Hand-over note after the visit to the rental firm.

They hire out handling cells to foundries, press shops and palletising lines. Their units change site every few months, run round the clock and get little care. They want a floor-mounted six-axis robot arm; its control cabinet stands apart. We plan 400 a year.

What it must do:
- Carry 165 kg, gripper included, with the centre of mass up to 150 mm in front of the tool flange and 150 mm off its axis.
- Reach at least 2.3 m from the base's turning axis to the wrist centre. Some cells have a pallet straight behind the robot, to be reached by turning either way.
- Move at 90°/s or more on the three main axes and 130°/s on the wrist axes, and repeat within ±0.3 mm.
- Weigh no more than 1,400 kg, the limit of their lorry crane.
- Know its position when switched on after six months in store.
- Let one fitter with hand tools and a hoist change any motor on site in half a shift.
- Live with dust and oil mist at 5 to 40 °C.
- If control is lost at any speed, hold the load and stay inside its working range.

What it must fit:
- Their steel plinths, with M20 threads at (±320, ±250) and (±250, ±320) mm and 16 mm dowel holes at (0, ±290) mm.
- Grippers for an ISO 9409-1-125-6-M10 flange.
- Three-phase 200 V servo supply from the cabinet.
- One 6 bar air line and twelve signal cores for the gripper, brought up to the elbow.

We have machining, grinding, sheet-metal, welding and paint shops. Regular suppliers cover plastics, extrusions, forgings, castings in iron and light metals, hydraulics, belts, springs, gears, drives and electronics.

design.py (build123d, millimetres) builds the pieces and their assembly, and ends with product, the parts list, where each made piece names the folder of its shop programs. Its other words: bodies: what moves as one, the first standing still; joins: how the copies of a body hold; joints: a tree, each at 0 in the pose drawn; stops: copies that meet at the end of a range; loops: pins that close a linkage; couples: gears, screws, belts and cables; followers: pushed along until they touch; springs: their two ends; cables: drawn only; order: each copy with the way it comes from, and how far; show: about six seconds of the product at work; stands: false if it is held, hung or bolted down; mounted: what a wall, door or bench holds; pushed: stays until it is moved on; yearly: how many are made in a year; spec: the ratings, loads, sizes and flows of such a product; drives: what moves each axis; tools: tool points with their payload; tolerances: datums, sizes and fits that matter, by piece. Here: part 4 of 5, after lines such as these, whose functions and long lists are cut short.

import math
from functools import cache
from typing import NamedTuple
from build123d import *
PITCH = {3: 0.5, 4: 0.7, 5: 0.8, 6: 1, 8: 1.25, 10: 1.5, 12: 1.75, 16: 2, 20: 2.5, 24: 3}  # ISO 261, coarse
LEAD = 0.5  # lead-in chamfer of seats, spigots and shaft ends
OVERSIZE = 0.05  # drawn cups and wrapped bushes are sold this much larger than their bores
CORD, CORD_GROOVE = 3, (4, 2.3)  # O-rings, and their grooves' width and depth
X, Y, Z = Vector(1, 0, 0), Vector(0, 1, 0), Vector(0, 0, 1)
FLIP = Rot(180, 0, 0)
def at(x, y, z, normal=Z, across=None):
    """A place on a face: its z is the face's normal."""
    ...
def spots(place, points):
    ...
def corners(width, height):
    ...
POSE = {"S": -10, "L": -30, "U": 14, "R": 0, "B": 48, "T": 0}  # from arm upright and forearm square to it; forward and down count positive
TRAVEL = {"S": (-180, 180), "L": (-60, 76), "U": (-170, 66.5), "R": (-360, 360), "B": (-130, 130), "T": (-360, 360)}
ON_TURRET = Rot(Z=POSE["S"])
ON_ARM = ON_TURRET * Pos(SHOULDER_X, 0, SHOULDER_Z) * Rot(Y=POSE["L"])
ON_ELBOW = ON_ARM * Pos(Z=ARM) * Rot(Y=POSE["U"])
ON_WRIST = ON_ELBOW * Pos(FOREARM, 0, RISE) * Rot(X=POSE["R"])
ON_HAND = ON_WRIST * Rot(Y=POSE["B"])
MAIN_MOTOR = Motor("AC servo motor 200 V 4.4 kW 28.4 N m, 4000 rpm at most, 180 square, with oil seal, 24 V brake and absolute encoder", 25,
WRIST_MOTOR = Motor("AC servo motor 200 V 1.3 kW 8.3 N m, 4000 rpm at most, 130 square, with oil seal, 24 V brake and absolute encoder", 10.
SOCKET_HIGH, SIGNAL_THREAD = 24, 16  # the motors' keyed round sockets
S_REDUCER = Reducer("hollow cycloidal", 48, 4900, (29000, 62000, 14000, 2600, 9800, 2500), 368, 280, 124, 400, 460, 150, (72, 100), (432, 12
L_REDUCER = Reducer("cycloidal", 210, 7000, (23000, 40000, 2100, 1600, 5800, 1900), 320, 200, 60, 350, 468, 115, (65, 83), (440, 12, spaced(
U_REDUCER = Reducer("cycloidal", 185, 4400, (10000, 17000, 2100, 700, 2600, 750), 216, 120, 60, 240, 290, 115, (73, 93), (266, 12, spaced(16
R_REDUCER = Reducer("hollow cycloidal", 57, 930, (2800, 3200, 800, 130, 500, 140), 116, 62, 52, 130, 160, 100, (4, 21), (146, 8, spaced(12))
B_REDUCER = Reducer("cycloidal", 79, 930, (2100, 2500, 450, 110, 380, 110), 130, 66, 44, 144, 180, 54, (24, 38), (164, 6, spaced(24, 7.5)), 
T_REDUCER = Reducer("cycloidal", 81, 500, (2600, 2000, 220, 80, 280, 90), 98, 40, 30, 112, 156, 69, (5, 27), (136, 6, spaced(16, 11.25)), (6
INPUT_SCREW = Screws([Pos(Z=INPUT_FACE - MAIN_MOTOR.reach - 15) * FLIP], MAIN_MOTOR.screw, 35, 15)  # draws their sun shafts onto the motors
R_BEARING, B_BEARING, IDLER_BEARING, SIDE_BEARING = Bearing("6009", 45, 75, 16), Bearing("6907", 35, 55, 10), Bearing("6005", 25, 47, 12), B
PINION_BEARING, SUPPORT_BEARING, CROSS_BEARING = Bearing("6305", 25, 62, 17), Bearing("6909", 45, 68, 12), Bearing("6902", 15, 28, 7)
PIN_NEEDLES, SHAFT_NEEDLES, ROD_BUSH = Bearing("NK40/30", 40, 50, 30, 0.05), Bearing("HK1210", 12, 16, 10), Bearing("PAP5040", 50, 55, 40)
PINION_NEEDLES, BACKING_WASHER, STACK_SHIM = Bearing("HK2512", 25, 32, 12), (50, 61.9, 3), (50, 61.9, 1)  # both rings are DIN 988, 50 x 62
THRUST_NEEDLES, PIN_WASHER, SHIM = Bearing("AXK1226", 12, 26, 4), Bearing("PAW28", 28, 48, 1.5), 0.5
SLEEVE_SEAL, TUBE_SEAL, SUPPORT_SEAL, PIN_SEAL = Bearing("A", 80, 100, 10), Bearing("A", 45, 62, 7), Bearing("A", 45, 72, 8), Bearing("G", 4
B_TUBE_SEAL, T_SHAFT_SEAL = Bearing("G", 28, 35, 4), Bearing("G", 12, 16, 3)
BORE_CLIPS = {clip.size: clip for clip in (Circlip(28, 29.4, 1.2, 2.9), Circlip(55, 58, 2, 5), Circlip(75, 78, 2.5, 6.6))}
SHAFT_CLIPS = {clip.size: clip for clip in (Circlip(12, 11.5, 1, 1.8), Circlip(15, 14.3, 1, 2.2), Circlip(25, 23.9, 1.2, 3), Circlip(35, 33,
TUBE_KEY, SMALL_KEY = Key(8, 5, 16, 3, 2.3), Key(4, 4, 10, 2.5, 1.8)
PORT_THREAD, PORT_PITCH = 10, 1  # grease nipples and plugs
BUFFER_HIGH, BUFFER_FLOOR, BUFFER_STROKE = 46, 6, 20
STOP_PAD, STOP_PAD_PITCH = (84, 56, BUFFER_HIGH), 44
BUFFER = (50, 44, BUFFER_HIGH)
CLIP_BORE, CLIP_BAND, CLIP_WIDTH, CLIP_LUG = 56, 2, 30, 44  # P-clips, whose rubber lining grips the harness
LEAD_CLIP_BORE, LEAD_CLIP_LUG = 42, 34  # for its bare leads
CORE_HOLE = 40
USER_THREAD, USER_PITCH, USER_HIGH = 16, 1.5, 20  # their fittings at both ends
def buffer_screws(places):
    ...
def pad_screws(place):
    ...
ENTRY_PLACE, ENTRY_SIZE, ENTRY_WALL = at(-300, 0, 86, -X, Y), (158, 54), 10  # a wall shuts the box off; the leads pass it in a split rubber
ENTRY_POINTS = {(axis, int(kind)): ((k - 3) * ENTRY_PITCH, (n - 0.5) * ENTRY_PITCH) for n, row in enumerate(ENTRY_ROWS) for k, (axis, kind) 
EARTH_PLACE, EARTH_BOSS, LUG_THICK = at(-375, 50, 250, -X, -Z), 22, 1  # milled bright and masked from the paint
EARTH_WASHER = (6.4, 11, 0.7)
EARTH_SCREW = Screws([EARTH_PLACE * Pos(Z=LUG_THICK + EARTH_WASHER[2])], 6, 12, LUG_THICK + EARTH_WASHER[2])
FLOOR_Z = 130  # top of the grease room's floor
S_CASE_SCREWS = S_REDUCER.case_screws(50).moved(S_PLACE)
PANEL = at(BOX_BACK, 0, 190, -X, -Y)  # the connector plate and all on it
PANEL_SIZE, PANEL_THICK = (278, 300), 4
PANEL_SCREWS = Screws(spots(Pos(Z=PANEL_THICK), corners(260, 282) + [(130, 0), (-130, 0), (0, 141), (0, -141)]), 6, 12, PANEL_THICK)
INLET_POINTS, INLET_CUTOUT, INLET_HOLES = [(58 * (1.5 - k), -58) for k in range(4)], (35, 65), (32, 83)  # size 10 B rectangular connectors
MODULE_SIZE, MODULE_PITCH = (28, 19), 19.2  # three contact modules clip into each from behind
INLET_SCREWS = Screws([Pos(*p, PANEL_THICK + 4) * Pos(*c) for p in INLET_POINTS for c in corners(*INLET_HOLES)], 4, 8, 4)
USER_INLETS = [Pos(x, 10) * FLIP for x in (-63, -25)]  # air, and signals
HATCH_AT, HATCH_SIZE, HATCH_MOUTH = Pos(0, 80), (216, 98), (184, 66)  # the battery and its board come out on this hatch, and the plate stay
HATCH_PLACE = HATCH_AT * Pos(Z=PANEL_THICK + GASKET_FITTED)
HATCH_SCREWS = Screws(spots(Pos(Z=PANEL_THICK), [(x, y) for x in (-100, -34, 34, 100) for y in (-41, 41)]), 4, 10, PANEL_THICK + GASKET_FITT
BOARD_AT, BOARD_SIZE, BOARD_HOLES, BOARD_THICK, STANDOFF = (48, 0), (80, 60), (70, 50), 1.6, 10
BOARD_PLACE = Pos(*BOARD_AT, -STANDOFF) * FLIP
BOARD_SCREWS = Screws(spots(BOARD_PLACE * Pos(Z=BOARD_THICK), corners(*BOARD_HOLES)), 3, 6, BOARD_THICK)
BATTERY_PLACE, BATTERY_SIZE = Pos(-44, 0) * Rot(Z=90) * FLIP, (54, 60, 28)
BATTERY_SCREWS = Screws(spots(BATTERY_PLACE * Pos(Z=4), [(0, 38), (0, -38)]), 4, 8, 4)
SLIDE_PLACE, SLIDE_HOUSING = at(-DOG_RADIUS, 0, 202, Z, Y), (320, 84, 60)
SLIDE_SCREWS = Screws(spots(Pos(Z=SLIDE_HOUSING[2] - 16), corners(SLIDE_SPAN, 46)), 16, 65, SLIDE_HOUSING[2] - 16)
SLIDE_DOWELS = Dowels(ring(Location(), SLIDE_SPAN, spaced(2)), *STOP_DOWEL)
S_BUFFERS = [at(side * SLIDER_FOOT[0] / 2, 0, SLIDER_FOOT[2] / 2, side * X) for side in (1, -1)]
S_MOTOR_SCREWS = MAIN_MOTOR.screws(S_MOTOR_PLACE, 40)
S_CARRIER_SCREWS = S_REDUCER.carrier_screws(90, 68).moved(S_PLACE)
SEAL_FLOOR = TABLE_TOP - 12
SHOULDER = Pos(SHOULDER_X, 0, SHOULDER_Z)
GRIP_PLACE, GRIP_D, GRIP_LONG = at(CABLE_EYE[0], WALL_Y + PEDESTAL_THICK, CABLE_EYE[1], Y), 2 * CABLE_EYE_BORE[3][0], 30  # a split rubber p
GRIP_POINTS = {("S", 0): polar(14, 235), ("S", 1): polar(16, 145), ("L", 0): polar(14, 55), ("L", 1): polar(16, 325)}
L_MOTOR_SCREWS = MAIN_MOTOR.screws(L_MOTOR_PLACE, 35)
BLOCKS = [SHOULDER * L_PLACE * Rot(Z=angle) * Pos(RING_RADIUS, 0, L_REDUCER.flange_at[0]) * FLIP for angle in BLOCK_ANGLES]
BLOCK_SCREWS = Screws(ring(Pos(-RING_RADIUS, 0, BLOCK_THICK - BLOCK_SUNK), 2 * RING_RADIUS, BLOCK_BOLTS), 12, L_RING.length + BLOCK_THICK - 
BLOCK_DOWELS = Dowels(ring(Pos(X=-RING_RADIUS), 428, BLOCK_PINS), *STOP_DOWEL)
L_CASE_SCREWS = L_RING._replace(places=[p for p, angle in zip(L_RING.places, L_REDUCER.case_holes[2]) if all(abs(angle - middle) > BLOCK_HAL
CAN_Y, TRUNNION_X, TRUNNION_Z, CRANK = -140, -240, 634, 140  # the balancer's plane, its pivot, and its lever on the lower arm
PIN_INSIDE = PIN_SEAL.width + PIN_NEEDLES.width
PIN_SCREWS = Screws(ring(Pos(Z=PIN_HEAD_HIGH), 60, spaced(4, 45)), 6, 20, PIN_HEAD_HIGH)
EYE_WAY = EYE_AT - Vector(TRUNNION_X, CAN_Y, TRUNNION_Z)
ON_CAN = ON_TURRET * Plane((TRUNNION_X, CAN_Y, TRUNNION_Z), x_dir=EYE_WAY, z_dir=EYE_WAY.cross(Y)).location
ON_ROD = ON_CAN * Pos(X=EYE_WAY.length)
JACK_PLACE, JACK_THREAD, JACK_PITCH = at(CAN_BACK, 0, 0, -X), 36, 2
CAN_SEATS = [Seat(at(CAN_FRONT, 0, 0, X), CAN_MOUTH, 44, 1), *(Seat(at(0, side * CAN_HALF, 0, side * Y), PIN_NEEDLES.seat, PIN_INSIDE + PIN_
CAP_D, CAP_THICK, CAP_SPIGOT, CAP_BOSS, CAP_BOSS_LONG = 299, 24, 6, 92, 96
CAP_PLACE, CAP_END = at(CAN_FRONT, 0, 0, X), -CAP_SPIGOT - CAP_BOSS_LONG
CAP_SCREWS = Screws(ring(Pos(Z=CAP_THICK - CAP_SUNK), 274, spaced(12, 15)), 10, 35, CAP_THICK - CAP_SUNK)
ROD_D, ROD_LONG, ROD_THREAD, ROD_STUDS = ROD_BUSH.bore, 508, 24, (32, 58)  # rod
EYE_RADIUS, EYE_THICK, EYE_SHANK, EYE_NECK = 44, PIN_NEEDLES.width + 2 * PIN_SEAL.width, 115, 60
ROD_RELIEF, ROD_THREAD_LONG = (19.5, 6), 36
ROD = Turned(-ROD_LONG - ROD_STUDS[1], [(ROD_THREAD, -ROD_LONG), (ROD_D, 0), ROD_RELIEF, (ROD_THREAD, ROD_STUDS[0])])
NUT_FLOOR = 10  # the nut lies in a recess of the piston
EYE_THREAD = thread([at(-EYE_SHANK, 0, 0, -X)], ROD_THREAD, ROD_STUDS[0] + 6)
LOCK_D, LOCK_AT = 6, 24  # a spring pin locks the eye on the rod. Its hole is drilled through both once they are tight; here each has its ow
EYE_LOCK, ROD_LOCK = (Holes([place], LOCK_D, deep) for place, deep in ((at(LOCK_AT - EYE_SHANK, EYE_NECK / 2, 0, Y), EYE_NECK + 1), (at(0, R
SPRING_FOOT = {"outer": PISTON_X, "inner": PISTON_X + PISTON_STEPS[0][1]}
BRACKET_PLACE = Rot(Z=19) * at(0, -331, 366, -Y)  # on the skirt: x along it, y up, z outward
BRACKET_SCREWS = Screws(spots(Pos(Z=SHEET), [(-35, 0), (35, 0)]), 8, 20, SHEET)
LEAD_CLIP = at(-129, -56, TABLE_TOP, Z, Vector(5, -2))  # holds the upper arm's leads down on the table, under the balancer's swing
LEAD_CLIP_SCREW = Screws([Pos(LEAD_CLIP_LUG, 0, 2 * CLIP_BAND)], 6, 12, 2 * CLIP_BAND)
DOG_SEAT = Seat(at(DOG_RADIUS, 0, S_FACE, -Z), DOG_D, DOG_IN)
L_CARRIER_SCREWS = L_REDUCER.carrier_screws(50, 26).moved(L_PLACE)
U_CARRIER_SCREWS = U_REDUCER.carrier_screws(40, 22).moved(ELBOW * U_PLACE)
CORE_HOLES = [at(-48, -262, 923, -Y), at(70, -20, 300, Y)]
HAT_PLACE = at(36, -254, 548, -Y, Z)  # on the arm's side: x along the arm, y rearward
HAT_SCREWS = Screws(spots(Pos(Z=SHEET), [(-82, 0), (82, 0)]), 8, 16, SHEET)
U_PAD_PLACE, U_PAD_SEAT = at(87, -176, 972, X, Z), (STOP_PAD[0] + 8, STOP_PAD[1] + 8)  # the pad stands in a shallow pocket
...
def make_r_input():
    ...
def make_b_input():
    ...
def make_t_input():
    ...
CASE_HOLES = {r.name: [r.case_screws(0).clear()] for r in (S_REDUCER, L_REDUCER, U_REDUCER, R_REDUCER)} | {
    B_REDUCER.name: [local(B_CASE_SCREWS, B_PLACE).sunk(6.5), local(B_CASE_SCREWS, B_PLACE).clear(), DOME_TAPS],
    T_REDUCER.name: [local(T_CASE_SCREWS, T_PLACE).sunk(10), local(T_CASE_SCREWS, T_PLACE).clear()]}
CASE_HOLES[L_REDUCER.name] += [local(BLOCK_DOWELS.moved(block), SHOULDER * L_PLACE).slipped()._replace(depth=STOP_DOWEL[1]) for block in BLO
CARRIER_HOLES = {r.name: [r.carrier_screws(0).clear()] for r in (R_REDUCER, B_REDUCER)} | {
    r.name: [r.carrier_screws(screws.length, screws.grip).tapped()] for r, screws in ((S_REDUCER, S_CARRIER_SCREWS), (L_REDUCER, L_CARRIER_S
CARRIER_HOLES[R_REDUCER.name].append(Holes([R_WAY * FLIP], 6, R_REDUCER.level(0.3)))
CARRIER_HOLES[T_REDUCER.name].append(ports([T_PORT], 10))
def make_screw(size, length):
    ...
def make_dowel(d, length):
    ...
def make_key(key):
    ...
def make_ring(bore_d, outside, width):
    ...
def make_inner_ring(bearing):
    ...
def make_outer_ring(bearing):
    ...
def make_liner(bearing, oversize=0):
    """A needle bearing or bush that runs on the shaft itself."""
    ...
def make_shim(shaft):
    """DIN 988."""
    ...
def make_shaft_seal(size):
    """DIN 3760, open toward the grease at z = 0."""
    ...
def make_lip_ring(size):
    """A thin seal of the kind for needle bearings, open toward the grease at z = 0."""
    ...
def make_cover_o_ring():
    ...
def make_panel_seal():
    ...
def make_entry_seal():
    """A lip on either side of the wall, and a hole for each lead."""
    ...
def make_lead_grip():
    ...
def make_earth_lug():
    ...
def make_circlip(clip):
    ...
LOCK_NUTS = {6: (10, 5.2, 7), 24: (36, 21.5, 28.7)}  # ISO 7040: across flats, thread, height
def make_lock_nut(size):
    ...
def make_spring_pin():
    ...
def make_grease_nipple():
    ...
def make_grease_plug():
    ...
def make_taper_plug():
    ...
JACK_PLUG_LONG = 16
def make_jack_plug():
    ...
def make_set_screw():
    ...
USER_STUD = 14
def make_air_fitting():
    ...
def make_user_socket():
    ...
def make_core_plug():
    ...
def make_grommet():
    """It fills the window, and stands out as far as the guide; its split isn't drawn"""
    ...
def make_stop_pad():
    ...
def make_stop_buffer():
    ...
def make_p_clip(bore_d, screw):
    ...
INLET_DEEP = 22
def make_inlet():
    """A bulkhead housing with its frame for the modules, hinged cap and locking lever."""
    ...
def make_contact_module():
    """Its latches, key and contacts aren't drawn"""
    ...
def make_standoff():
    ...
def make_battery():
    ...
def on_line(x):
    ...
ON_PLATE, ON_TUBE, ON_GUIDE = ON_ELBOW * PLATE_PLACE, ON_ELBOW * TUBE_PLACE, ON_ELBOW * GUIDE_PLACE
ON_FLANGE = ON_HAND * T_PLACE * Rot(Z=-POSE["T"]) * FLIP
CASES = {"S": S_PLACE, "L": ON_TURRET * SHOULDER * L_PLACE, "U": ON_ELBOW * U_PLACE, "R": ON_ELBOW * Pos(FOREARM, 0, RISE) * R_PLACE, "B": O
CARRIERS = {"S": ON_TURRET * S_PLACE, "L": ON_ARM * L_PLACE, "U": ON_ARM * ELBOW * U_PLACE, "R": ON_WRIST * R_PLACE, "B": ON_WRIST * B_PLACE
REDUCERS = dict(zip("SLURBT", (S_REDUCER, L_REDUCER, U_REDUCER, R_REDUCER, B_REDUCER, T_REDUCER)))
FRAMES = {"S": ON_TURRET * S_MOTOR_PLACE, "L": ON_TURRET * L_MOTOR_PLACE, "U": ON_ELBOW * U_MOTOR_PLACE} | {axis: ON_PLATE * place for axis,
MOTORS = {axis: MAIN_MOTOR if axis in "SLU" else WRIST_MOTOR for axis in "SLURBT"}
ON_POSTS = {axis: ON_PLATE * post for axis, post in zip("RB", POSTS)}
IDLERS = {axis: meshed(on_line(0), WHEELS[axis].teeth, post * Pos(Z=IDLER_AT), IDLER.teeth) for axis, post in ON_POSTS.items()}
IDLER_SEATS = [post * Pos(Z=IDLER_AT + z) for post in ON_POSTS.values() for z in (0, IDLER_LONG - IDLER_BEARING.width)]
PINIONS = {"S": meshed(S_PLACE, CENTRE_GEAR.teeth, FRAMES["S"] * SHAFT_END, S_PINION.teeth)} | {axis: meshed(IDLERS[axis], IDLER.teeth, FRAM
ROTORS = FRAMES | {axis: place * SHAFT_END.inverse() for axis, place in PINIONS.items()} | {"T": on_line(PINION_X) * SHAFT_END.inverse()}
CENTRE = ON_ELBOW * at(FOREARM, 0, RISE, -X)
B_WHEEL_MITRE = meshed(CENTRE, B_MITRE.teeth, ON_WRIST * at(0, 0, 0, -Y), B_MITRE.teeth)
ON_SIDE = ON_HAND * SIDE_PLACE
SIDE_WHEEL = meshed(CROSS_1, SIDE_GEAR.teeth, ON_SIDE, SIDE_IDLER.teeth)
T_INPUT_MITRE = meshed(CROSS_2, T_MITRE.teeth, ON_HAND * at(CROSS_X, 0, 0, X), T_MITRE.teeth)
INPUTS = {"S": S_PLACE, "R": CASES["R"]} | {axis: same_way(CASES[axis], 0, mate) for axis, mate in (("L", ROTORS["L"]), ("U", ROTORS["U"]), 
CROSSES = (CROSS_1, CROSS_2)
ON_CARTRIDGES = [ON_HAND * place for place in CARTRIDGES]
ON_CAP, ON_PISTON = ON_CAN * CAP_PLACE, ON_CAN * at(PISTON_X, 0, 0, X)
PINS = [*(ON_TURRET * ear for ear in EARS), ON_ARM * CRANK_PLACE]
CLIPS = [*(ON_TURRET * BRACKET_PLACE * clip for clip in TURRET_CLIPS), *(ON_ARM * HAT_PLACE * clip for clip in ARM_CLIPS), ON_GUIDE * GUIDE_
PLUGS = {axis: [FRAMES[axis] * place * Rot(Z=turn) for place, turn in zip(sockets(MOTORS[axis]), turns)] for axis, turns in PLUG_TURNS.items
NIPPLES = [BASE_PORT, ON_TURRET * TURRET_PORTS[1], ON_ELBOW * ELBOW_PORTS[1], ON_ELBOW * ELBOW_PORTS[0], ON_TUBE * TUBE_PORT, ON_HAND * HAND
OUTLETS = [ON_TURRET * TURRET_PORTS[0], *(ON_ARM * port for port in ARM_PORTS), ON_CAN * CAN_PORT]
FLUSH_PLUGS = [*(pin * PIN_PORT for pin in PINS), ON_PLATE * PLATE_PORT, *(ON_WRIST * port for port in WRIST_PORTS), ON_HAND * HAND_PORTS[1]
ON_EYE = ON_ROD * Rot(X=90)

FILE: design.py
TRUNNIONS = [ON_CAN * seat.place for seat in CAN_SEATS[1:]]
PIN_MOUTHS = [*TRUNNIONS, *(ON_ROD * at(0, side * EYE_THICK / 2, 0, side * Y) for side in (-1, 1))]
ON_HATCH, ON_OUTLET = PANEL * HATCH_PLACE, ON_ELBOW * OUTLET_PLACE
FITTINGS = [[PANEL * inlet, ON_OUTLET * outlet] for inlet, outlet in zip(USER_INLETS, USER_OUTLETS)]  # air, and signals
BUFFERS = [*(ON_ARM * place for place in (*L_BUFFERS, U_BUFFER)), *(SLIDE_PLACE * place for place in S_BUFFERS)]
INSERTS = [PANEL * Pos(*point, PANEL_THICK - INLET_DEEP) * FLIP for point in INLET_POINTS]
MODULES = [[insert * Pos(Y=k * MODULE_PITCH) for k in (-1, 0, 1)] for insert in INSERTS]
ON_LEAD_CLIP = ON_TURRET * LEAD_CLIP
T_SEALS = [on_line(B_TUBE_X + LEAD), on_line(B_TUBE_X + B_TUBE_LONG - LEAD) * FLIP]
CORE_PLUGS = [ON_ARM * place for place in CORE_HOLES]


def joined(*sets):
    return sets[0]._replace(places=[place for screws in sets for place in screws.places])


# Every set of screws, class 12.9, and the body or bodies that it is on. They have no washers: those of the reducers bear on machined steel or iron, at 650 MPa at most.
# All but the earth screw go in with thread locker, which also seals the holes that go through; it isn't drawn
SCREWS = {
    "S case screw": (S_CASE_SCREWS, "base"), "Panel screw": (PANEL_SCREWS.moved(PANEL), "base"), "Inlet screw": (INLET_SCREWS.moved(PANEL), "base"),
    "Board screw": (BOARD_SCREWS.moved(ON_HATCH), "base"), "Battery screw": (BATTERY_SCREWS.moved(ON_HATCH), "base"), "Earth screw": (EARTH_SCREW, "base"),
    "Hatch screw": (HATCH_SCREWS.moved(ON_HATCH), "base"), "S stop screw": (SLIDE_SCREWS.moved(SLIDE_PLACE), "base"),
    "S carrier screw": (S_CARRIER_SCREWS.moved(ON_TURRET), "turret"), "S motor screw": (S_MOTOR_SCREWS.moved(ON_TURRET), "turret"),
    "L case screw": (L_CASE_SCREWS.moved(ON_TURRET), "turret"), "L stop screw": (joined(*(BLOCK_SCREWS.moved(ON_TURRET * block) for block in BLOCKS)), "turret"), "L motor screw": (L_MOTOR_SCREWS.moved(ON_TURRET), "turret"),
    "Turret bracket screw": (BRACKET_SCREWS.moved(ON_TURRET * BRACKET_PLACE), "turret"), "Lead clip screw": (LEAD_CLIP_SCREW.moved(ON_LEAD_CLIP), "turret"),
    "Pin screw": (joined(*(PIN_SCREWS.moved(pin) for pin in PINS)), ["turret"] * 8 + ["lower arm"] * 4), "Cap screw": (CAP_SCREWS.moved(ON_CAP), "can"),
    "L carrier screw": (L_CARRIER_SCREWS.moved(ON_ARM), "lower arm"), "U carrier screw": (U_CARRIER_SCREWS.moved(ON_ARM), "lower arm"),
    "Arm bracket screw": (HAT_SCREWS.moved(ON_ARM * HAT_PLACE), "lower arm"), "Elbow cover screw": (COVER_SCREWS.moved(ON_ARM * COVER_PLACE), "lower arm"),
    "Shoulder cover screw": (ROOT_SCREWS.moved(ON_ARM * ROOT_COVER), "lower arm"), "U pad screw": (pad_screws(ON_ARM * U_PAD_PLACE), "lower arm"),
    "Buffer screw": (buffer_screws(BUFFERS), ["lower arm"] * 3 + ["S stop"] * 2),
    "Clip screw": (joined(*(CLIP_SCREW.moved(clip) for clip in CLIPS)), ["turret"] * 3 + ["lower arm"] * 2 + ["elbow"]),
    "U case screw": (U_CASE_SCREWS.moved(ON_ELBOW), "elbow"), "U motor screw": (U_MOTOR_SCREWS.moved(ON_ELBOW), "elbow"), "Forearm screw": (TUBE_SCREWS.moved(ON_TUBE), "elbow"),
    "Plate screw": (PLATE_SCREWS.moved(ON_PLATE), "elbow"), "Wrist motor screw": (WRIST_MOTOR_SCREWS.moved(ON_PLATE), "elbow"), "Guide screw": (GUIDE_SCREWS.moved(ON_GUIDE), "elbow"),
    "Post screw": (joined(*(POST_SCREW.moved(post) for post in ON_POSTS.values())), "elbow"), "Outlet screw": (OUTLET_SCREWS.moved(ON_OUTLET), "elbow"),
    "R case screw": (R_CASE_SCREWS.moved(ON_ELBOW), "elbow"), "R carrier screw": (R_CARRIER_SCREWS.moved(ON_WRIST), "wrist"), "B carrier screw": (B_CARRIER_SCREWS.moved(ON_WRIST), "wrist"),
    "B case screw": (B_CASE_SCREWS.moved(ON_HAND), "hand"), "T case screw": (T_CASE_SCREWS.moved(ON_HAND), "hand"), "Wrist cover screw": (DOME_SCREWS.moved(ON_HAND * DOME_PLACE), "hand"),
    "Cartridge screw": (joined(*(CARTRIDGE_SCREWS.moved(place) for place in ON_CARTRIDGES)), "hand"), "Lid screw": (LID_SCREWS.moved(ON_HAND * LID_PLACE), "hand"),
    "Flange screw": (TOOL_SCREWS.moved(ON_FLANGE), "flange"),
    "Input screw": (joined(*(INPUT_SCREW.moved(INPUTS[axis]) for axis in "LU")), ["L rotor", "U rotor"]),
    "S pinion screw": (end_screw(MAIN_MOTOR).moved(PINIONS["S"]), "S rotor"), "Rear pinion screw": (joined(*(end_screw(WRIST_MOTOR).moved(PINIONS[axis]) for axis in "RB")), ["R rotor", "B rotor"])}
DOWELS = {f"{axis} dowel": reducer.dowels(CARRIERS[axis]) for axis, reducer in REDUCERS.items()} | {
    "Plate dowel": PLATE_DOWELS.moved(ON_PLATE), "Forearm dowel": TUBE_DOWEL.moved(ON_TUBE), "Stop dowel": joined(*(BLOCK_DOWELS.moved(ON_TURRET * block) for block in BLOCKS), SLIDE_DOWELS.moved(SLIDE_PLACE))}


def copies(piece, places):
    return [place * piece for place in places]


def screws(name):
    found = SCREWS[name][0]
    return copies(make_screw(found.size, found.length), found.places)


def dowels(name):
    found = DOWELS[name]
    return copies(make_dowel(found.d, found.length), found.places)


def on_carrier(axis, make, places):
    return copies(make(REDUCERS[axis]), [CARRIERS[axis] * place for place in places(REDUCERS[axis])])


def in_motors(axes, make, places=FRAMES):
    return copies(make(MOTORS[axes[0]]), [places[axis] for axis in axes])


if __name__ == "__main__":
    assembly = Compound(children=[
        Location() * make_base(),  # Base-1
        Pos(Z=FLOOR_Z) * make_cable_sleeve(),  # Cable sleeve-1
        PANEL * make_connector_plate(),  # Connector plate-1
        PANEL * HATCH_AT * Pos(Z=PANEL_THICK) * make_hatch_gasket(),  # Hatch gasket-1
        ON_HATCH * make_battery_hatch(),  # Battery hatch-1
        ON_HATCH * BOARD_PLACE * make_backup_board(),  # Backup board-1
        ON_HATCH * BATTERY_PLACE * make_battery(),  # Battery-1
        ON_TURRET * make_turret(),  # Turret-1
        PANEL * make_panel_seal(),  # Panel seal-1
        ENTRY_PLACE * make_entry_seal(),  # Entry seal-1
        EARTH_PLACE * make_earth_lug(),  # Earth lug-1
        EARTH_PLACE * Pos(Z=LUG_THICK) * make_ring(*EARTH_WASHER),  # Earth washer-1
        SLIDE_PLACE * make_stop_housing(),  # Stop housing-1
        SLIDE_PLACE * make_stop_slider(),  # Stop slider-1
        ON_TURRET * DOG_SEAT.place * FLIP * make_stop_dog(),  # Stop dog-1
        ON_TURRET * GRIP_PLACE * make_lead_grip(),  # Lead grip-1
        ON_TURRET * BRACKET_PLACE * make_turret_bracket(),  # Turret bracket-1
        PINIONS["S"] * make_s_pinion(),  # S pinion-1
        ON_CAN * make_balancer_can(),  # Balancer can-1
        ON_CAP * make_balancer_cap(),  # Balancer cap-1
        ON_CAN * JACK_PLACE * make_jack_plug(),  # Jack plug-1
        ON_ROD * at(-EYE_SHANK, 0, 0, X) * make_balancer_rod(),  # Balancer rod-1
        ON_EYE * make_rod_eye(),  # Rod eye-1
        ON_EYE * EYE_LOCK.places[0] * make_spring_pin(),  # Spring pin-1
        ON_PISTON * make_piston(),  # Piston-1
        ON_CAN * at(SPRING_FOOT["outer"], 0, 0, X) * make_outer_spring(),  # Outer spring-1
        ON_CAN * at(SPRING_FOOT["inner"], 0, 0, X) * make_inner_spring(),  # Inner spring-1
        ON_ARM * make_lower_arm(),  # Lower arm-1
        ON_ARM * HAT_PLACE * make_arm_bracket(),  # Arm bracket-1
        ON_ARM * COVER_PLACE * make_elbow_cover(),  # Elbow cover-1
        ON_ARM * ROOT_COVER * make_shoulder_cover(),  # Shoulder cover-1
        ON_ELBOW * make_elbow_housing(),  # Elbow housing-1
        ON_PLATE * make_motor_plate(),  # Motor plate-1
        ON_TUBE * make_forearm(),  # Forearm-1
        ON_GUIDE * make_harness_guide(),  # Harness guide-1
        ON_GUIDE * Pos(Z=GUIDE_HIGH) * make_guide_roof(),  # Guide roof-1
        ON_OUTLET * make_outlet_bracket(),  # Outlet bracket-1
        PINIONS["R"] * make_r_pinion(),  # R pinion-1
        PINIONS["B"] * make_b_pinion(),  # B pinion-1
        on_line(WHEEL_X["R"]) * make_r_wheel(),  # R wheel-1
        on_line(WHEEL_X["B"]) * make_b_wheel(),  # B wheel-1
        on_line(B_BEARINGS[0] + B_BEARING.width) * make_wheel_spacer(),  # Wheel spacer-1
        on_line(B_BEARINGS[0]) * FLIP * make_circlip(BORE_CLIPS[B_BEARING.outside]),  # R wheel circlip-1
        on_line(B_CLIP_X) * make_circlip(SHAFT_CLIPS[B_BEARING.bore]),  # B wheel circlip-1
        on_line(R_BEARING_X) * FLIP * make_circlip(BORE_CLIPS[R_BEARING.outside]),  # Forearm circlip-1
        on_line(PINION_X) * make_coupling(),  # Coupling-1
        on_line(PINION_X) * SET_SCREW_PLACE * make_set_screw(),  # Set screw-1

        on_line(R_TUBE_X) * make_r_tube(),  # R tube-1
        on_line(B_TUBE_X) * make_b_tube(),  # B tube-1
        on_line(T_SHAFT_X) * make_t_shaft(),  # T shaft-1
        on_line(T_CLIP_X) * FLIP * make_circlip(SHAFT_CLIPS[T_SHAFT_D]),  # T shaft circlip-1
        ON_WRIST * make_wrist_body(),  # Wrist body-1
        CENTRE * Pos(Z=PINION_BEARINGS[1] - SPACER_LONG) * make_bearing_spacer(),  # Bearing spacer-1
        CENTRE * Pos(Z=PINION_BEARINGS[1] - SPACER_LONG) * make_inner_spacer(),  # Inner spacer-1
        ON_HAND * make_hand_housing(),  # Hand housing-1
        ON_HAND * DOME_PLACE * make_wrist_cover(),  # Wrist cover-1
        ON_HAND * LID_PLACE * make_hand_lid(),  # Hand lid-1
        ON_SIDE * make_side_pin(),  # Side pin-1
        SIDE_WHEEL * Pos(Z=SIDE_END - SIDE_IDLER.width) * make_side_idler(),  # Side idler-1
        ON_SIDE * Pos(Z=SIDE_END) * make_circlip(SHAFT_CLIPS[SIDE_BEARING.bore]),  # Side circlip-1
        ON_FLANGE * make_tool_flange(),  # Tool flange-1
        ON_TURRET * Pos(Z=SEAL_FLOOR) * make_shaft_seal(SLEEVE_SEAL),  # Sleeve seal-1
        ON_TUBE * at(0, 0, BULKHEAD[1] - 1, -Z) * make_shaft_seal(TUBE_SEAL),  # Tube seal-1
        ON_WRIST * WRIST_SEATS[-1].place * make_shaft_seal(SUPPORT_SEAL),  # Support seal-1
        ON_HAND * DOME_PLACE * make_cover_o_ring(),  # Cover O-ring-1
        ON_PISTON * Pos(Z=NUT_FLOOR) * FLIP * make_lock_nut(ROD_THREAD),  # Rod nut-1
        CENTRE * Pos(Z=B_MITRE_HUB[2]) * make_shim(PINION_BEARING.bore),  # B shim-1
        CENTRE * Pos(Z=PINION_BEARINGS[0] - BACKING_WASHER[2]) * make_ring(*BACKING_WASHER),  # Backing washer-1
        CENTRE * Pos(Z=PINION_BEARINGS[1] + PINION_BEARING.width) * make_ring(*STACK_SHIM),  # Stack shim-1
        on_line(B_SEAL_X + B_TUBE_SEAL.width) * FLIP * make_lip_ring(B_TUBE_SEAL),  # B tube seal-1
        ON_ELBOW * WINDOW_PLACE * make_grommet(),  # Grommet-1
        ON_LEAD_CLIP * make_p_clip(LEAD_CLIP_BORE, LEAD_CLIP_SCREW),  # Lead clip-1
        ON_ARM * U_PAD_PLACE * make_stop_pad(),  # U stop pad-1
        *copies(make_balancer_pin(), PINS),  # Balancer pin
        *copies(make_stop_block(), [ON_TURRET * block for block in BLOCKS]),  # Stop block
        *copies(make_stop_buffer(), BUFFERS),  # Stop buffer
        *copies(make_idler_post(), ON_POSTS.values()),  # Idler post
        *copies(make_idler(), [IDLERS["R"] * Pos(Z=IDLER_LONG) * FLIP, IDLERS["B"]]),  # Idler
        *copies(make_circlip(SHAFT_CLIPS[IDLER_BEARING.bore]), [post * Pos(Z=POST_CLIP_AT) for post in ON_POSTS.values()]),  # Post circlip
        *copies(make_cartridge(), ON_CARTRIDGES),  # Cartridge
        *copies(make_cross_shaft(), CROSSES),  # Cross shaft
        *copies(make_side_gear(), [place * Pos(Z=SIDE_GEAR_Y) for place in CROSSES]),  # Side gear
        *copies(make_b_mitre(), [CENTRE, B_WHEEL_MITRE]),  # B mitre
        *copies(make_t_mitre(), [CENTRE, *CROSSES, T_INPUT_MITRE]),  # T mitre
        *copies(make_key(TUBE_KEY), [on_line(R_TUBE_X) * R_TUBE_KEYSEAT, on_line(B_TUBE_X) * B_TUBE_KEYSEAT]),  # Tube key
        *copies(make_key(SMALL_KEY), [on_line(T_SHAFT_X) * T_SHAFT_KEYSEAT] + [place * seat for place in CROSSES for seat in CROSS_KEYSEATS]),  # Small key
        *copies(make_circlip(BORE_CLIPS[CROSS_BEARING.outside]), [place * Pos(Z=CIRCLIP_Y) for place in ON_CARTRIDGES]),  # Circlip
        *copies(make_liner(PIN_NEEDLES), [mouth * Pos(Z=-PIN_INSIDE) for mouth in PIN_MOUTHS[:3]]),  # Pin needle bearing
        *copies(make_lip_ring(PIN_SEAL), [mouth * Pos(Z=-PIN_SEAL.width) for mouth in PIN_MOUTHS]),  # Pin seal
        *copies(make_ring(*PIN_WASHER[1:4]), [mouth * Pos(Z=-CAN_SEATS[1].depth) for mouth in TRUNNIONS]),  # Pin washer
        *copies(make_liner(ROD_BUSH, OVERSIZE), [ON_CAP * Pos(Z=z) for z in (CAP_END, CAP_THICK - ROD_BUSH.width)]),  # Rod bush
        *copies(make_liner(SHAFT_NEEDLES, OVERSIZE), [on_line(B_TUBE_X + z) for z in SHAFT_NEEDLES_AT]),  # Shaft needle bearing
        *copies(make_lip_ring(T_SHAFT_SEAL), T_SEALS),  # T shaft seal
        *copies(make_liner(PINION_NEEDLES, OVERSIZE), [ON_ELBOW * seat.place * FLIP for seat in NEEDLE_SEATS]),  # Pinion needle bearing
        CENTRE * Pos(Z=T_MITRE_HUB[2]) * make_liner(THRUST_NEEDLES),  # Thrust bearing-1
        *copies(make_shim(T_SHAFT_D), [place * Pos(Z=T_MITRE_HUB[2]) for place in CROSSES] + [on_line(T_CLIP_X)]),  # T shim
        on_line(R_BEARING_X) * make_outer_ring(R_BEARING),  # R bearing outer ring-1
        on_line(R_BEARING_X) * make_inner_ring(R_BEARING),  # R bearing inner ring-1
        *copies(make_outer_ring(B_BEARING), map(on_line, B_BEARINGS)),  # B bearing outer ring
        *copies(make_inner_ring(B_BEARING), map(on_line, B_BEARINGS)),  # B bearing inner ring
        *copies(make_outer_ring(IDLER_BEARING), IDLER_SEATS),  # Idler bearing outer ring
        *copies(make_inner_ring(IDLER_BEARING), IDLER_SEATS),  # Idler bearing inner ring
        ON_SIDE * Pos(Z=SIDE_BEARING_Y) * make_outer_ring(SIDE_BEARING),  # Side bearing outer ring-1
        ON_SIDE * Pos(Z=SIDE_BEARING_Y) * make_inner_ring(SIDE_BEARING),  # Side bearing inner ring-1
        ON_WRIST * at(0, SUPPORT_Y, 0, -Y) * make_outer_ring(SUPPORT_BEARING),  # Support bearing outer ring-1
        ON_WRIST * at(0, SUPPORT_Y, 0, -Y) * make_inner_ring(SUPPORT_BEARING),  # Support bearing inner ring-1
        *copies(make_outer_ring(PINION_BEARING), [CENTRE * Pos(Z=z) for z in PINION_BEARINGS]),  # Pinion bearing outer ring
        *copies(make_inner_ring(PINION_BEARING), [CENTRE * Pos(Z=z) for z in PINION_BEARINGS]),  # Pinion bearing inner ring
        *copies(make_outer_ring(CROSS_BEARING), [place * Pos(Z=z) for place in ON_CARTRIDGES for z in CROSS_BEARINGS]),  # Cross bearing outer ring
        *copies(make_inner_ring(CROSS_BEARING), [place * Pos(Z=z) for place in ON_CARTRIDGES for z in CROSS_BEARINGS]),  # Cross bearing inner ring
        *in_motors("SLU", make_motor_frame),  # Main motor frame
        *in_motors("SLU", make_motor_stator),  # Main motor stator
        *in_motors("SLU", make_motor_brake),  # Main motor brake
        *in_motors("SLU", make_motor_encoder),  # Main motor encoder
        *in_motors("SLU", make_motor_rotor, ROTORS),  # Main motor rotor
        *copies(make_motor_bearing(MAIN_MOTOR), [FRAMES[axis] * place for axis in "SLU" for place in motor_bearings(MAIN_MOTOR)]),  # Main motor bearing
        *in_motors("RBT", make_motor_frame),  # Wrist motor frame
        *in_motors("RBT", make_motor_stator),  # Wrist motor stator
        *in_motors("RBT", make_motor_brake),  # Wrist motor brake
        *in_motors("RBT", make_motor_encoder),  # Wrist motor encoder
        *in_motors("RBT", make_motor_rotor, ROTORS),  # Wrist motor rotor
        *copies(make_motor_bearing(WRIST_MOTOR), [FRAMES[axis] * place for axis in "RBT" for place in motor_bearings(WRIST_MOTOR)]),  # Wrist motor bearing
        CASES["S"] * make_reducer_case(S_REDUCER),  # S reducer case-1
        CASES["S"] * make_reducer_seal(S_REDUCER),  # S reducer seal-1
        CASES["S"] * o_ring_at(S_REDUCER) * make_reducer_o_ring(S_REDUCER),  # S reducer O-ring-1
        CARRIERS["S"] * make_reducer_carrier(S_REDUCER),  # S reducer carrier-1
        INPUTS["S"] * make_s_input(),  # S reducer input-1
        *on_carrier("S", make_sun_bearing, sun_bearings),  # S reducer sun bearing
        *on_carrier("S", make_reducer_bearing, reducer_bearings),  # S reducer main bearing
        *on_carrier("S", make_reducer_disc, reducer_discs),  # S reducer disc
        *on_carrier("S", make_reducer_crank, cranks),  # S reducer crank
        CASES["L"] * make_reducer_case(L_REDUCER),  # L reducer case-1
        CASES["L"] * make_reducer_seal(L_REDUCER),  # L reducer seal-1
        CASES["L"] * o_ring_at(L_REDUCER) * make_reducer_o_ring(L_REDUCER),  # L reducer O-ring-1
        CARRIERS["L"] * make_reducer_carrier(L_REDUCER),  # L reducer carrier-1
        INPUTS["L"] * make_main_input(L_REDUCER),  # L reducer input-1
        *on_carrier("L", make_reducer_bearing, reducer_bearings),  # L reducer main bearing
        *on_carrier("L", make_reducer_disc, reducer_discs),  # L reducer disc
        *on_carrier("L", make_reducer_crank, cranks),  # L reducer crank
        CASES["U"] * make_reducer_case(U_REDUCER),  # U reducer case-1
        CASES["U"] * make_reducer_seal(U_REDUCER),  # U reducer seal-1
        CASES["U"] * o_ring_at(U_REDUCER) * make_reducer_o_ring(U_REDUCER),  # U reducer O-ring-1
        CARRIERS["U"] * make_reducer_carrier(U_REDUCER),  # U reducer carrier-1
        INPUTS["U"] * make_main_input(U_REDUCER),  # U reducer input-1
        *on_carrier("U", make_reducer_bearing, reducer_bearings),  # U reducer main bearing
        *on_carrier("U", make_reducer_disc, reducer_discs),  # U reducer disc
        *on_carrier("U", make_reducer_crank, cranks),  # U reducer crank
        CASES["R"] * make_reducer_case(R_REDUCER),  # R reducer case-1
        CASES["R"] * make_reducer_seal(R_REDUCER),  # R reducer seal-1
        CASES["R"] * o_ring_at(R_REDUCER) * make_reducer_o_ring(R_REDUCER),  # R reducer O-ring-1
        CARRIERS["R"] * make_reducer_carrier(R_REDUCER),  # R reducer carrier-1
        INPUTS["R"] * make_r_input(),  # R reducer input-1
        *on_carrier("R", make_sun_bearing, sun_bearings),  # R reducer sun bearing
        *on_carrier("R", make_reducer_bearing, reducer_bearings),  # R reducer main bearing
        *on_carrier("R", make_reducer_disc, reducer_discs),  # R reducer disc
        *on_carrier("R", make_reducer_crank, cranks),  # R reducer crank
        CASES["B"] * make_reducer_case(B_REDUCER),  # B reducer case-1
        CASES["B"] * make_reducer_seal(B_REDUCER),  # B reducer seal-1
        CASES["B"] * o_ring_at(B_REDUCER) * make_reducer_o_ring(B_REDUCER),  # B reducer O-ring-1
        CARRIERS["B"] * make_reducer_carrier(B_REDUCER),  # B reducer carrier-1
        INPUTS["B"] * make_b_input(),  # B reducer input-1
        *on_carrier("B", make_sun_bearing, sun_bearings),  # B reducer sun bearing
        *on_carrier("B", make_reducer_bearing, reducer_bearings),  # B reducer main bearing
        *on_carrier("B", make_reducer_disc, reducer_discs),  # B reducer disc
        *on_carrier("B", make_reducer_crank, cranks),  # B reducer crank
        CASES["T"] * make_reducer_case(T_REDUCER),  # T reducer case-1
        CASES["T"] * make_reducer_seal(T_REDUCER),  # T reducer seal-1
        CASES["T"] * o_ring_at(T_REDUCER) * make_reducer_o_ring(T_REDUCER),  # T reducer O-ring-1
        CARRIERS["T"] * make_reducer_carrier(T_REDUCER),  # T reducer carrier-1
        INPUTS["T"] * make_t_input(),  # T reducer input-1
        *on_carrier("T", make_sun_bearing, sun_bearings),  # T reducer sun bearing
        *on_carrier("T", make_reducer_bearing, reducer_bearings),  # T reducer main bearing
        *on_carrier("T", make_reducer_disc, reducer_discs),  # T reducer disc
        *on_carrier("T", make_reducer_crank, cranks),  # T reducer crank
        *copies(make_plug(MAIN_MOTOR.power), [PLUGS[axis][0] for axis in "SLU"]),  # Power plug
        *copies(make_plug(WRIST_MOTOR.power), [PLUGS[axis][0] for axis in "RBT"]),  # Wrist power plug
        *copies(make_plug(SIGNAL_THREAD), [pair[1] for pair in PLUGS.values()]),  # Encoder plug
        *copies(make_inlet(), spots(PANEL * Pos(Z=PANEL_THICK), INLET_POINTS)),  # Inlet
        *copies(make_contact_module(), [place for three in MODULES for place in three]),  # Contact module
        *copies(make_air_fitting(), FITTINGS[0]),  # Air fitting
        *copies(make_user_socket(), FITTINGS[1]),  # User socket
        *copies(make_standoff(), spots(ON_HATCH * Pos(*BOARD_AT) * FLIP, corners(*BOARD_HOLES))),  # Standoff
        *copies(make_p_clip(CLIP_BORE, CLIP_SCREW), CLIPS),  # Harness clip
        *copies(make_lock_nut(CLIP_SCREW.size), [clip * CLIP_NUT for clip in CLIPS]),  # Clip nut
        *copies(make_taper_plug(), FLUSH_PLUGS),  # Taper plug
        *copies(make_grease_nipple(), NIPPLES),  # Grease nipple
        *copies(make_grease_plug(), OUTLETS),  # Grease plug
        *copies(make_core_plug(), CORE_PLUGS),  # Core plug
        PINIONS["S"] * Pos(Z=S_PINION_END) * make_ring(*S_WASHER),  # S pinion washer-1
        *dowels("S dowel"),  # S dowel
        *dowels("L dowel"),  # L dowel
        *dowels("U dowel"),  # U dowel
        *dowels("R dowel"),  # R dowel
        *dowels("B dowel"),  # B dowel
        *dowels("T dowel"),  # T dowel
        *dowels("Plate dowel"),  # Plate dowel
        *dowels("Forearm dowel"),  # Forearm dowel
        *dowels("Stop dowel"),  # Stop dowel
        *screws("S case screw"),  # S case screw
        *screws("Panel screw"),  # Panel screw
        *screws("Inlet screw"),  # Inlet screw
        *screws("Board screw"),  # Board screw
        *screws("Battery screw"),  # Battery screw
        *screws("Earth screw"),  # Earth screw
        *screws("Hatch screw"),  # Hatch screw
        *screws("S stop screw"),  # S stop screw
        *screws("S carrier screw"),  # S carrier screw
        *screws("S motor screw"),  # S motor screw
        *screws("L case screw"),  # L case screw
        *screws("L stop screw"),  # L stop screw
        *screws("L motor screw"),  # L motor screw
        *screws("Turret bracket screw"),  # Turret bracket screw
        *screws("Lead clip screw"),  # Lead clip screw
        *screws("Pin screw"),  # Pin screw
        *screws("Cap screw"),  # Cap screw
        *screws("L carrier screw"),  # L carrier screw
        *screws("U carrier screw"),  # U carrier screw
        *screws("Arm bracket screw"),  # Arm bracket screw
        *screws("Elbow cover screw"),  # Elbow cover screw
        *screws("Shoulder cover screw"),  # Shoulder cover screw
        *screws("Buffer screw"),  # Buffer screw
        *screws("U pad screw"),  # U pad screw
        *screws("Clip screw"),  # Clip screw
        *screws("U case screw"),  # U case screw
        *screws("U motor screw"),  # U motor screw
        *screws("Forearm screw"),  # Forearm screw
        *screws("Plate screw"),  # Plate screw
        *screws("Wrist motor screw"),  # Wrist motor screw
        *screws("Guide screw"),  # Guide screw
        *screws("Post screw"),  # Post screw
        *screws("Outlet screw"),  # Outlet screw
        *screws("R case screw"),  # R case screw
        *screws("R carrier screw"),  # R carrier screw
        *screws("B carrier screw"),  # B carrier screw
        *screws("B case screw"),  # B case screw
        *screws("T case screw"),  # T case screw
        *screws("Wrist cover screw"),  # Wrist cover screw
        *screws("Cartridge screw"),  # Cartridge screw
        *screws("Lid screw"),  # Lid screw
        *screws("Flange screw"),  # Flange screw
        *screws("Input screw"),  # Input screw
        *screws("S pinion screw"),  # S pinion screw
        *screws("Rear pinion screw"),  # Rear pinion screw
    ])

# ---------------------------------------------------------------- the product: pieces


def xyz(v):
    return [round(c, 5) + 0.0 for c in (v.position if isinstance(v, Location) else v)]


def way(place):
    """A place's z."""
    return Plane(place).z_dir


def of(name, *numbers):
    return [f"{name}-{n}" for n in numbers or (1,)]


def every(name, count):
    return of(name, *range(1, count + 1))


def ones(*names):
    return [f"{name}-1" for name in names]


def made(name, material, finish, **more):
    return {name: {"folder": name.lower().replace(" ", "_"), "material": material, "finish": finish, **more}}


def bought(name, what, finish="steel", material="steel", **more):
    return {name: {"bought": what, "finish": finish, "material": material, **more}}


def threads(male, d, pitch, places, long):
    return [{"male": male, "d": d, "pitch": pitch, "from": xyz(place), "to": xyz(place * Pos(Z=-long))} for place in places]


def tapped(*sets):
    return [entry for holes in sets if holes.kind == "tap" for entry in threads(False, holes.d, holes.pitch, holes.places, holes.depth)]


WHITE, GREY, BLACK, DARK = "#dcdeea paint", "#7f86a3 paint", "#1c1c1e paint", "blackened steel"
IRON, GEAR_STEEL, SHAFTING, MILD = "ductile iron", "case-hardening steel 16MnCr5", "hardened shaft steel", "mild steel S235"
SOCKET_PITCH = 1
PIECES = made("Base", IRON, GREY) | made("Hatch gasket", "rubber NBR", "black rubber") | made("Backup board", "FR4", "green plastic") | made("Wrist cover", "aluminium 6061-T6", WHITE)
for names, material, finish in (
        (("Turret", "Lower arm", "Balancer can", "Balancer cap", "Elbow housing", "Forearm", "Wrist body", "Hand housing"), IRON, WHITE), (("Connector plate", "Battery hatch"), MILD, GREY),
        (("Motor plate", "Shoulder cover", "Elbow cover", "Hand lid"), MILD, WHITE), (("Turret bracket", "Arm bracket", "Harness guide", "Guide roof", "Outlet bracket"), MILD, BLACK),
        ((*GEARS, "R pinion", "B pinion", "Coupling"), GEAR_STEEL, "steel"), (("Balancer pin",), GEAR_STEEL, WHITE), (("T shaft",), SHAFTING, "steel"), (("Outer spring", "Inner spring"), "spring steel", BLACK),
        (("Cable sleeve", "Piston", "R tube", "B tube", "Cross shaft", "Cartridge", "Bearing spacer", "Inner spacer", "Wheel spacer", "Idler post", "Side pin"), "steel C45", "steel"),
        (("Stop block",), "steel C45", WHITE), (("Stop housing",), "steel C45", GREY), (("Stop slider", "Stop dog"), "alloy steel 42CrMo4", DARK), (("Tool flange",), "steel C45", "#6b6a64 steel")):
    for name in names:
        PIECES |= made(name, material, finish)
PIECES |= made("Balancer rod", SHAFTING, "steel", threads=threads(True, ROD_THREAD, PITCH[ROD_THREAD], [Pos(Z=ROD_STUDS[0])], ROD_STUDS[0] - ROD_RELIEF[1]) + threads(True, ROD_THREAD, PITCH[ROD_THREAD], [Pos(Z=ROD.start) * FLIP], ROD_THREAD_LONG))
PIECES |= made("Rod eye", "steel C45", WHITE, threads=tapped(EYE_THREAD))

for name, motor in (("Main motor", MAIN_MOTOR), ("Wrist motor", WRIST_MOTOR)):
    power, signal = (threads(True, d, SOCKET_PITCH, [mouth], 11) for d, mouth in zip((motor.power, SIGNAL_THREAD), sockets(motor)))
    for part, share, finish, more in (("frame", 0.24, BLACK, power), ("stator", 0.36, "copper", []), ("rotor", 0.23, "steel", tapped(end_screw(motor).moved(SHAFT_END).tapped())),
                                      ("brake", 0.12, DARK, []), ("encoder", 0.02, BLACK, signal), ("bearing", 0.015, "steel", [])):
        PIECES |= bought(f"{name} {part}", motor.name, finish, grams=round(1000 * share * motor.kg), threads=more)
# The parts' masses are shares of each unit's; the reducers are named by ratio and rated torque.
for axis, reducer in REDUCERS.items():
    outside = {"S": GREY, "L": WHITE, "U": WHITE, "R": WHITE}.get(axis, DARK)
    parts = (("case", outside, tapped(*CASE_HOLES[reducer.name])), ("carrier", DARK, tapped(*CARRIER_HOLES[reducer.name])), *((part, "steel", []) for part in ("input", "main bearing", "disc", "crank")))
    for (part, finish, more), grams in zip(parts, reducer.grams):
        PIECES |= bought(f"{axis} reducer {part}", reducer.name, finish, grams=grams, threads=more)
    for part in ("seal", "O-ring"):
        PIECES |= bought(f"{axis} reducer {part}", reducer.name, "black rubber", "rubber NBR")
    if axis not in "LU":
        PIECES |= bought(f"{axis} reducer sun bearing", reducer.name)
for name, bearing in (("R", R_BEARING), ("B", B_BEARING), ("Idler", IDLER_BEARING), ("Pinion", PINION_BEARING), ("Support", SUPPORT_BEARING), ("Cross", CROSS_BEARING), ("Side", SIDE_BEARING)):
    for side in ("outer", "inner"):
        PIECES |= bought(f"{name} bearing {side} ring", f"ball bearing {bearing.number}-2RS C3, {bearing.bore} x {bearing.outside} x {bearing.width}")
for name, kind, bearing in (("Pin needle bearing", "needle bearing", PIN_NEEDLES), ("Shaft needle bearing", "drawn cup needle bearing", SHAFT_NEEDLES), ("Rod bush", "wrapped composite bush", ROD_BUSH),
                            ("Pinion needle bearing", "drawn cup needle bearing", PINION_NEEDLES), ("Thrust bearing", "axial needle bearing with two washers", THRUST_NEEDLES), ("Pin washer", "composite thrust washer", PIN_WASHER)):
    PIECES |= bought(name, f"{kind} {bearing.number}, {bearing.bore} x {bearing.outside} x {bearing.width}")
for name, gear in (("B mitre", B_MITRE), ("T mitre", T_MITRE)):
    PIECES |= bought(name, f"mitre gear, module {gear.module}, {gear.teeth} teeth, carburised, bored to order with keyway")
for name, form, key in (("Tube key", "DIN6885-3, low form,", TUBE_KEY), ("Small key", "DIN6885 A", SMALL_KEY)):
    PIECES |= bought(name, f"parallel key {form} {key.width} x {key.height} x {key.length}, steel C45")
PIECES |= bought("S pinion washer", f"large washer ISO7094 M{MAIN_MOTOR.screw}", "zinc steel") | bought("Earth washer", "serrated lock washer DIN 6798 A 6.4", "zinc steel")

for name, d, use in (("Power plug", MAIN_MOTOR.power, "4 poles 600 V 75 A and 2 poles 30 A"), ("Wrist power plug", WRIST_MOTOR.power, "6 poles 250 V 46 A"), ("Encoder plug", SIGNAL_THREAD, "10 poles 30 V 3 A")):
    PIECES |= bought(name, f"keyed round plug, angled, {use}", "#2a2c2a paint", "aluminium", threads=threads(False, d, SOCKET_PITCH, [Location()], 10))
# The screws clamp the buffers' steel floors, which are drawn as one with the urethane
for name, size, hardness, finish, grams in (("Stop buffer", BUFFER, "60 Shore D", "black rubber", 190), ("U stop pad", STOP_PAD, "90 Shore A", "#e6e030 plastic", 410)):
    PIECES |= bought(name, "stop buffer {} x {} x {}, urethane {} on steel, stroke {}".format(*size, hardness, BUFFER_STROKE), finish, "polyurethane", grams=grams)
PAINTED = dict.fromkeys(("S case", "S stop", "Panel"), GREY) | dict.fromkeys(("L case", "Earth"), "zinc steel") | dict.fromkeys(("L stop", "Pin", "Cap", "L carrier", "Shoulder cover", "Elbow cover", "U case", "R case", "Wrist cover", "Lid"), WHITE)  # by the top coat
PIECES |= {name: {"bought": f"ISO4762 M{found.size}x{found.length}", "finish": PAINTED.get(name.removesuffix(" screw"), DARK)} for name, (found, _) in SCREWS.items()}
for name, found in DOWELS.items():
    PIECES |= bought(name, f"hardened dowel pin {found.d} m6 x {found.length}, steel, ISO 8734")
for name, size in (("Rod nut", ROD_THREAD), ("Clip nut", CLIP_SCREW.size)):
    PIECES |= {name: {"bought": f"ISO7040 M{size}", "threads": threads(False, size, PITCH[size], [Pos(Z=LOCK_NUTS[size][1])], LOCK_NUTS[size][1])}}
PIECES |= bought("Spring pin", f"slotted spring pin ISO 8752 {LOCK_D} x {EYE_NECK}, heavy duty", DARK, "spring steel")
PIECES |= bought("B shim", f"shim ring 25 x 35 x {SHIM}, steel, DIN 988") | bought("T shim", f"shim ring 12 x 18 x {SHIM}, steel, DIN 988")  # picked to set each mitre pair's backlash
PIECES |= bought("Backing washer", f"support washer 50 x 62 x {BACKING_WASHER[2]}, hardened steel, DIN 988") | bought("Stack shim", f"shim ring 50 x 62 x {STACK_SHIM[2]}, steel, DIN 988")
for name, seal, rubber in (("Sleeve seal", SLEEVE_SEAL, "NBR"), ("Tube seal", TUBE_SEAL, "FKM"), ("Support seal", SUPPORT_SEAL, "NBR"), ("Pin seal", PIN_SEAL, "NBR"), ("B tube seal", B_TUBE_SEAL, "NBR"), ("T shaft seal", T_SHAFT_SEAL, "NBR")):
    PIECES |= bought(name, f"rotary shaft seal {seal.bore} x {seal.outside} x {seal.width}, type {seal.number}, {rubber.lower()}", "black rubber", f"rubber {rubber}")
for name, what in (("Cover O-ring", f"O-ring {B_REDUCER.body - 1} x {CORD}, nbr"), ("Panel seal", f"O-ring cord {CORD} mm, nbr, joined to a ring"), ("Entry seal", f"split cable entry seal for {len(ENTRY_POINTS)} leads"),
                   ("Lead grip", f"split cable grommet for a {GRIP_D} mm hole and {len(GRIP_POINTS)} leads")):
    PIECES |= bought(name, what, "black rubber", "rubber NBR")
PIECES |= bought("Earth lug", "ring cable lug for M6 and 10 mm2", "tin", "copper")
PIECES |= bought("Taper plug", "taper screw plug DIN906 M10x1, steel, hexagon socket 5", WHITE, threads=threads(True, PORT_THREAD, PORT_PITCH, [Location()], 8))
for name, clip in (("Circlip", BORE_CLIPS[CROSS_BEARING.outside]), ("R wheel circlip", BORE_CLIPS[B_BEARING.outside]), ("Forearm circlip", BORE_CLIPS[R_BEARING.outside]), ("T shaft circlip", SHAFT_CLIPS[T_SHAFT_D]),
                   ("Side circlip", SHAFT_CLIPS[SIDE_BEARING.bore]), ("Post circlip", SHAFT_CLIPS[IDLER_BEARING.bore]), ("B wheel circlip", SHAFT_CLIPS[B_BEARING.bore])):
    kind = "bore circlip DIN 472" if clip.groove > clip.size else "shaft circlip DIN 471"
    PIECES |= bought(name, f"{kind} {clip.size} x {clip.thick}, groove {clip.groove} x {clip.slot:.3g}", DARK, "spring steel", flexible=True)
PIECES |= {"Set screw": {"bought": f"ISO4026 M{SET_SCREW}x{SET_SCREW}"}}
PIECES |= bought("Jack plug", f"screw plug DIN908 M{JACK_THREAD}x{JACK_PITCH}, steel, hexagon socket 19", WHITE, threads=threads(True, JACK_THREAD, JACK_PITCH, [Location()], JACK_PLUG_LONG))
for name, what in (("Air fitting", "bulkhead fitting M16x1.5 for air hose 12 x 8, 10 bar"), ("User socket", "panel socket M12, keyed, 12 poles 30 V 1.5 A, rear mounting M16x1.5")):
    PIECES |= bought(name, what, "nickel", "brass", threads=threads(True, USER_THREAD, USER_PITCH, [Location()], USER_STUD))
PIECES |= bought("Battery", "lithium backup battery pack 3.6 V 8 Ah, primary cells, fused, with plug", "black plastic", "ABS", grams=110)
# The inlets' own flange gaskets, and the sealant on the threads that pass the plate, are not drawn
for name, finish, material, grams in (("Inlet", "#8d8f90 paint", "aluminium", 220), ("Contact module", "grey plastic", "PC", 20)):
    PIECES |= bought(name, "rectangular bulkhead connector size 10 B with three clip-in contact modules and earth, keyed, 690 V 80 A, with lever", finish, material, grams=grams)
PIECES |= bought("Standoff", "brass board spacer M3 x 10, male and female", "brass", "brass", threads=threads(True, 3, PITCH[3], [Location()], PANEL_THICK) + threads(False, 3, PITCH[3], [Pos(Z=STANDOFF)], 6))
for name, size in (("Harness clip", CLIP_BORE), ("Lead clip", LEAD_CLIP_BORE)):
    PIECES |= bought(name, f"P-clip {size} mm, band {CLIP_WIDTH} wide, rubber-lined steel, M6", BLACK)
PIECES |= bought("Grease nipple", "cone grease fitting M10x1", "zinc steel", threads=threads(True, PORT_THREAD, PORT_PITCH, [Location()], 5.5))
PIECES |= bought("Grease plug", "screw plug DIN908 M10x1, steel, hexagon socket 5", DARK, threads=threads(True, PORT_THREAD, PORT_PITCH, [Location()], 8))
PIECES |= bought("Grommet", "split cable grommet for a {} x {} opening, bore {}".format(*WINDOW_SIZE, GROMMET_BORE), "black rubber", "rubber NBR")
PIECES |= bought("Core plug", f"ribbed sealing plug for a {CORE_HOLE} mm bore", "black rubber", "rubber NBR")

# ---------------------------------------------------------------- the product: what moves, and what drives it


def motor_part(axis, part):
    return f"{'Main' if axis in 'SLU' else 'Wrist'} motor {part}-{'SLURBT'.index(axis) % 3 + 1}"


def motor_fixed(axis):
    name, n = motor_part(axis, "bearing").split("-")
    return [motor_part(axis, part) for part in ("frame", "stator", "brake", "encoder")] + of(name, 2 * int(n) - 1, 2 * int(n))


def plugs(axis):
    n = "SLURBT".index(axis)
    return [f"{'Power' if n < 3 else 'Wrist power'} plug-{n % 3 + 1}", f"Encoder plug-{n + 1}"]


def case(axis):
    return ones(*(f"{axis} reducer {part}" for part in ("case", "seal", "O-ring")))


def carrier(axis):
    counts = {"carrier": 1, "main bearing": 2, "sun bearing": 0 if axis in "LU" else 2, "disc": 2, "crank": 3}
    return [f"{axis} reducer {part}-{n + 1}" for part, count in counts.items() for n in range(count)]


def sun(axis):
    return f"{axis} reducer input-1"


def clips(*numbers):
    return of("Harness clip", *numbers) + of("Clip nut", *numbers)


def cross_parts(n):
    return of("Cross shaft", n) + of("Side gear", n) + of("T shim", n) + of("T mitre", n + 1) + of("Small key", 2 * n, 2 * n + 1) + of("Cross bearing inner ring", 2 * n - 1, 2 * n)


BODIES = {
    "base": ones("Base", "Cable sleeve", "Connector plate", "Battery hatch", "Hatch gasket", "Backup board", "Battery", "Grease nipple", "Panel seal", "Entry seal", "Earth lug", "Earth washer", "Stop housing", "Air fitting", "User socket")
    + case("S") + every("Inlet", len(INLET_POINTS)) + every("Contact module", 3 * len(INLET_POINTS)) + every("Standoff", 4) + of("Stop dowel", 5, 6),
    "S stop": ones("Stop slider") + of("Stop buffer", 4, 5),
    "turret": ones("Turret", "Sleeve seal", "Turret bracket", "S dowel", "Grease plug", "Stop dog", "Lead grip", "Lead clip") + carrier("S") + case("L") + motor_fixed("S") + motor_fixed("L") + plugs("S") + plugs("L")
    + every("Stop block", 2) + every("Stop dowel", 4) + every("Balancer pin", 2) + clips(1, 2, 3) + of("Grease nipple", 2) + of("Taper plug", 1, 2),
    "lower arm": ones("Lower arm", "Arm bracket", "Shoulder cover", "Elbow cover", "U stop pad", "L dowel", "U dowel") + every("Stop buffer", 3) + carrier("L") + carrier("U")
    + of("Balancer pin", 3) + clips(4, 5) + of("Grease plug", 2, 3) + of("Taper plug", 3) + every("Core plug", 2),
    "elbow": ones("Elbow housing", "Motor plate", "Forearm", "Harness guide", "Guide roof", "Grommet", "Forearm dowel", "R bearing outer ring", "Forearm circlip", "Tube seal", "Outlet bracket") + case("U") + case("R")
    + [name for axis in "URBT" for name in motor_fixed(axis) + plugs(axis)] + every("Plate dowel", 2) + clips(6) + of("Grease nipple", 3, 4, 5) + of("Taper plug", 4)
    + every("Idler post", 2) + every("Post circlip", 2) + every("Idler bearing inner ring", 4) + every("Pinion needle bearing", 2) + of("Air fitting", 2) + of("User socket", 2),
    "wrist": ones("Wrist body", "Bearing spacer", "Backing washer", "Stack shim", "R dowel", "B dowel", "Support bearing outer ring", "Support seal") + every("Pinion bearing outer ring", 2) + carrier("R") + carrier("B") + of("Taper plug", 5, 6),
    "hand": ones("Hand housing", "Wrist cover", "Cover O-ring", "Hand lid", "Support bearing inner ring", "Side pin", "Side circlip", "Side bearing inner ring") + case("B") + case("T")
    + every("Cartridge", 2) + every("Circlip", 2) + every("Cross bearing outer ring", 4) + of("Grease nipple", 6) + of("Taper plug", 7, 8),
    "flange": ones("Tool flange", "T dowel") + carrier("T") + of("Taper plug", 9),
    "can": ones("Balancer can", "Balancer cap", "Outer spring", "Inner spring", "Jack plug") + every("Pin needle bearing", 2) + every("Pin seal", 2) + every("Pin washer", 2) + every("Rod bush", 2) + of("Grease plug", 4),
    "rod": ones("Balancer rod", "Rod eye", "Piston", "Rod nut", "Spring pin") + of("Pin needle bearing", 3) + of("Pin seal", 3, 4),
    "S centre gear": [sun("S")],
    "S rotor": [motor_part("S", "rotor")] + ones("S pinion", "S pinion washer"),
    "L rotor": [motor_part("L", "rotor"), sun("L")],
    "U rotor": [motor_part("U", "rotor"), sun("U")],
    "R rotor": [motor_part("R", "rotor")] + ones("R pinion"),
    "R idler": ones("Idler") + of("Idler bearing outer ring", 1, 2),
    "R shaft": [sun("R")] + ones("R tube", "R wheel", "R bearing inner ring", "R wheel circlip", "Tube key", "B tube seal") + every("B bearing outer ring", 2),
    "B rotor": [motor_part("B", "rotor")] + ones("B pinion"),
    "B idler": of("Idler", 2) + of("Idler bearing outer ring", 3, 4),
    "B shaft": ones("B tube", "B wheel", "B mitre", "Wheel spacer", "B wheel circlip", "Inner spacer", "B shim") + every("B bearing inner ring", 2) + every("Pinion bearing inner ring", 2) + of("Tube key", 2)
    + every("Shaft needle bearing", 4) + every("T shaft seal", 2),
    "B input": [sun("B")] + of("B mitre", 2),
    "T rotor": [motor_part("T", "rotor")] + ones("Coupling", "Set screw", "T shaft", "T shaft circlip", "T mitre", "Small key", "Thrust bearing") + of("T shim", 3),
    "first cross shaft": cross_parts(1),
    "side idler": ones("Side idler", "Side bearing outer ring"),
    "second cross shaft": cross_parts(2),
    "T input": [sun("T")] + of("T mitre", 4)}
for name, (found, on) in SCREWS.items():
    for n in range(len(found.places)):
        BODIES[on if isinstance(on, str) else on[n]].append(f"{name}-{n + 1}")


def hinge(name, on, place, moves=None):
    travel = {"range": [end - POSE[name] for end in TRAVEL[name]]} if name in TRAVEL else {}
    return {"name": name, "type": "hinge", "on": on, "moves": moves or name, "at": xyz(place), "axis": xyz(way(place)), **travel}


def rod_out(angle):
    """How far the rod stands out beyond its place as drawn, with the lower arm at that angle."""
    return ((SHOULDER * Rot(Y=angle) * Pos(-CRANK, CAN_Y, 0)).position - Vector(TRUNNION_X, CAN_Y, TRUNNION_Z)).length - EYE_WAY.length
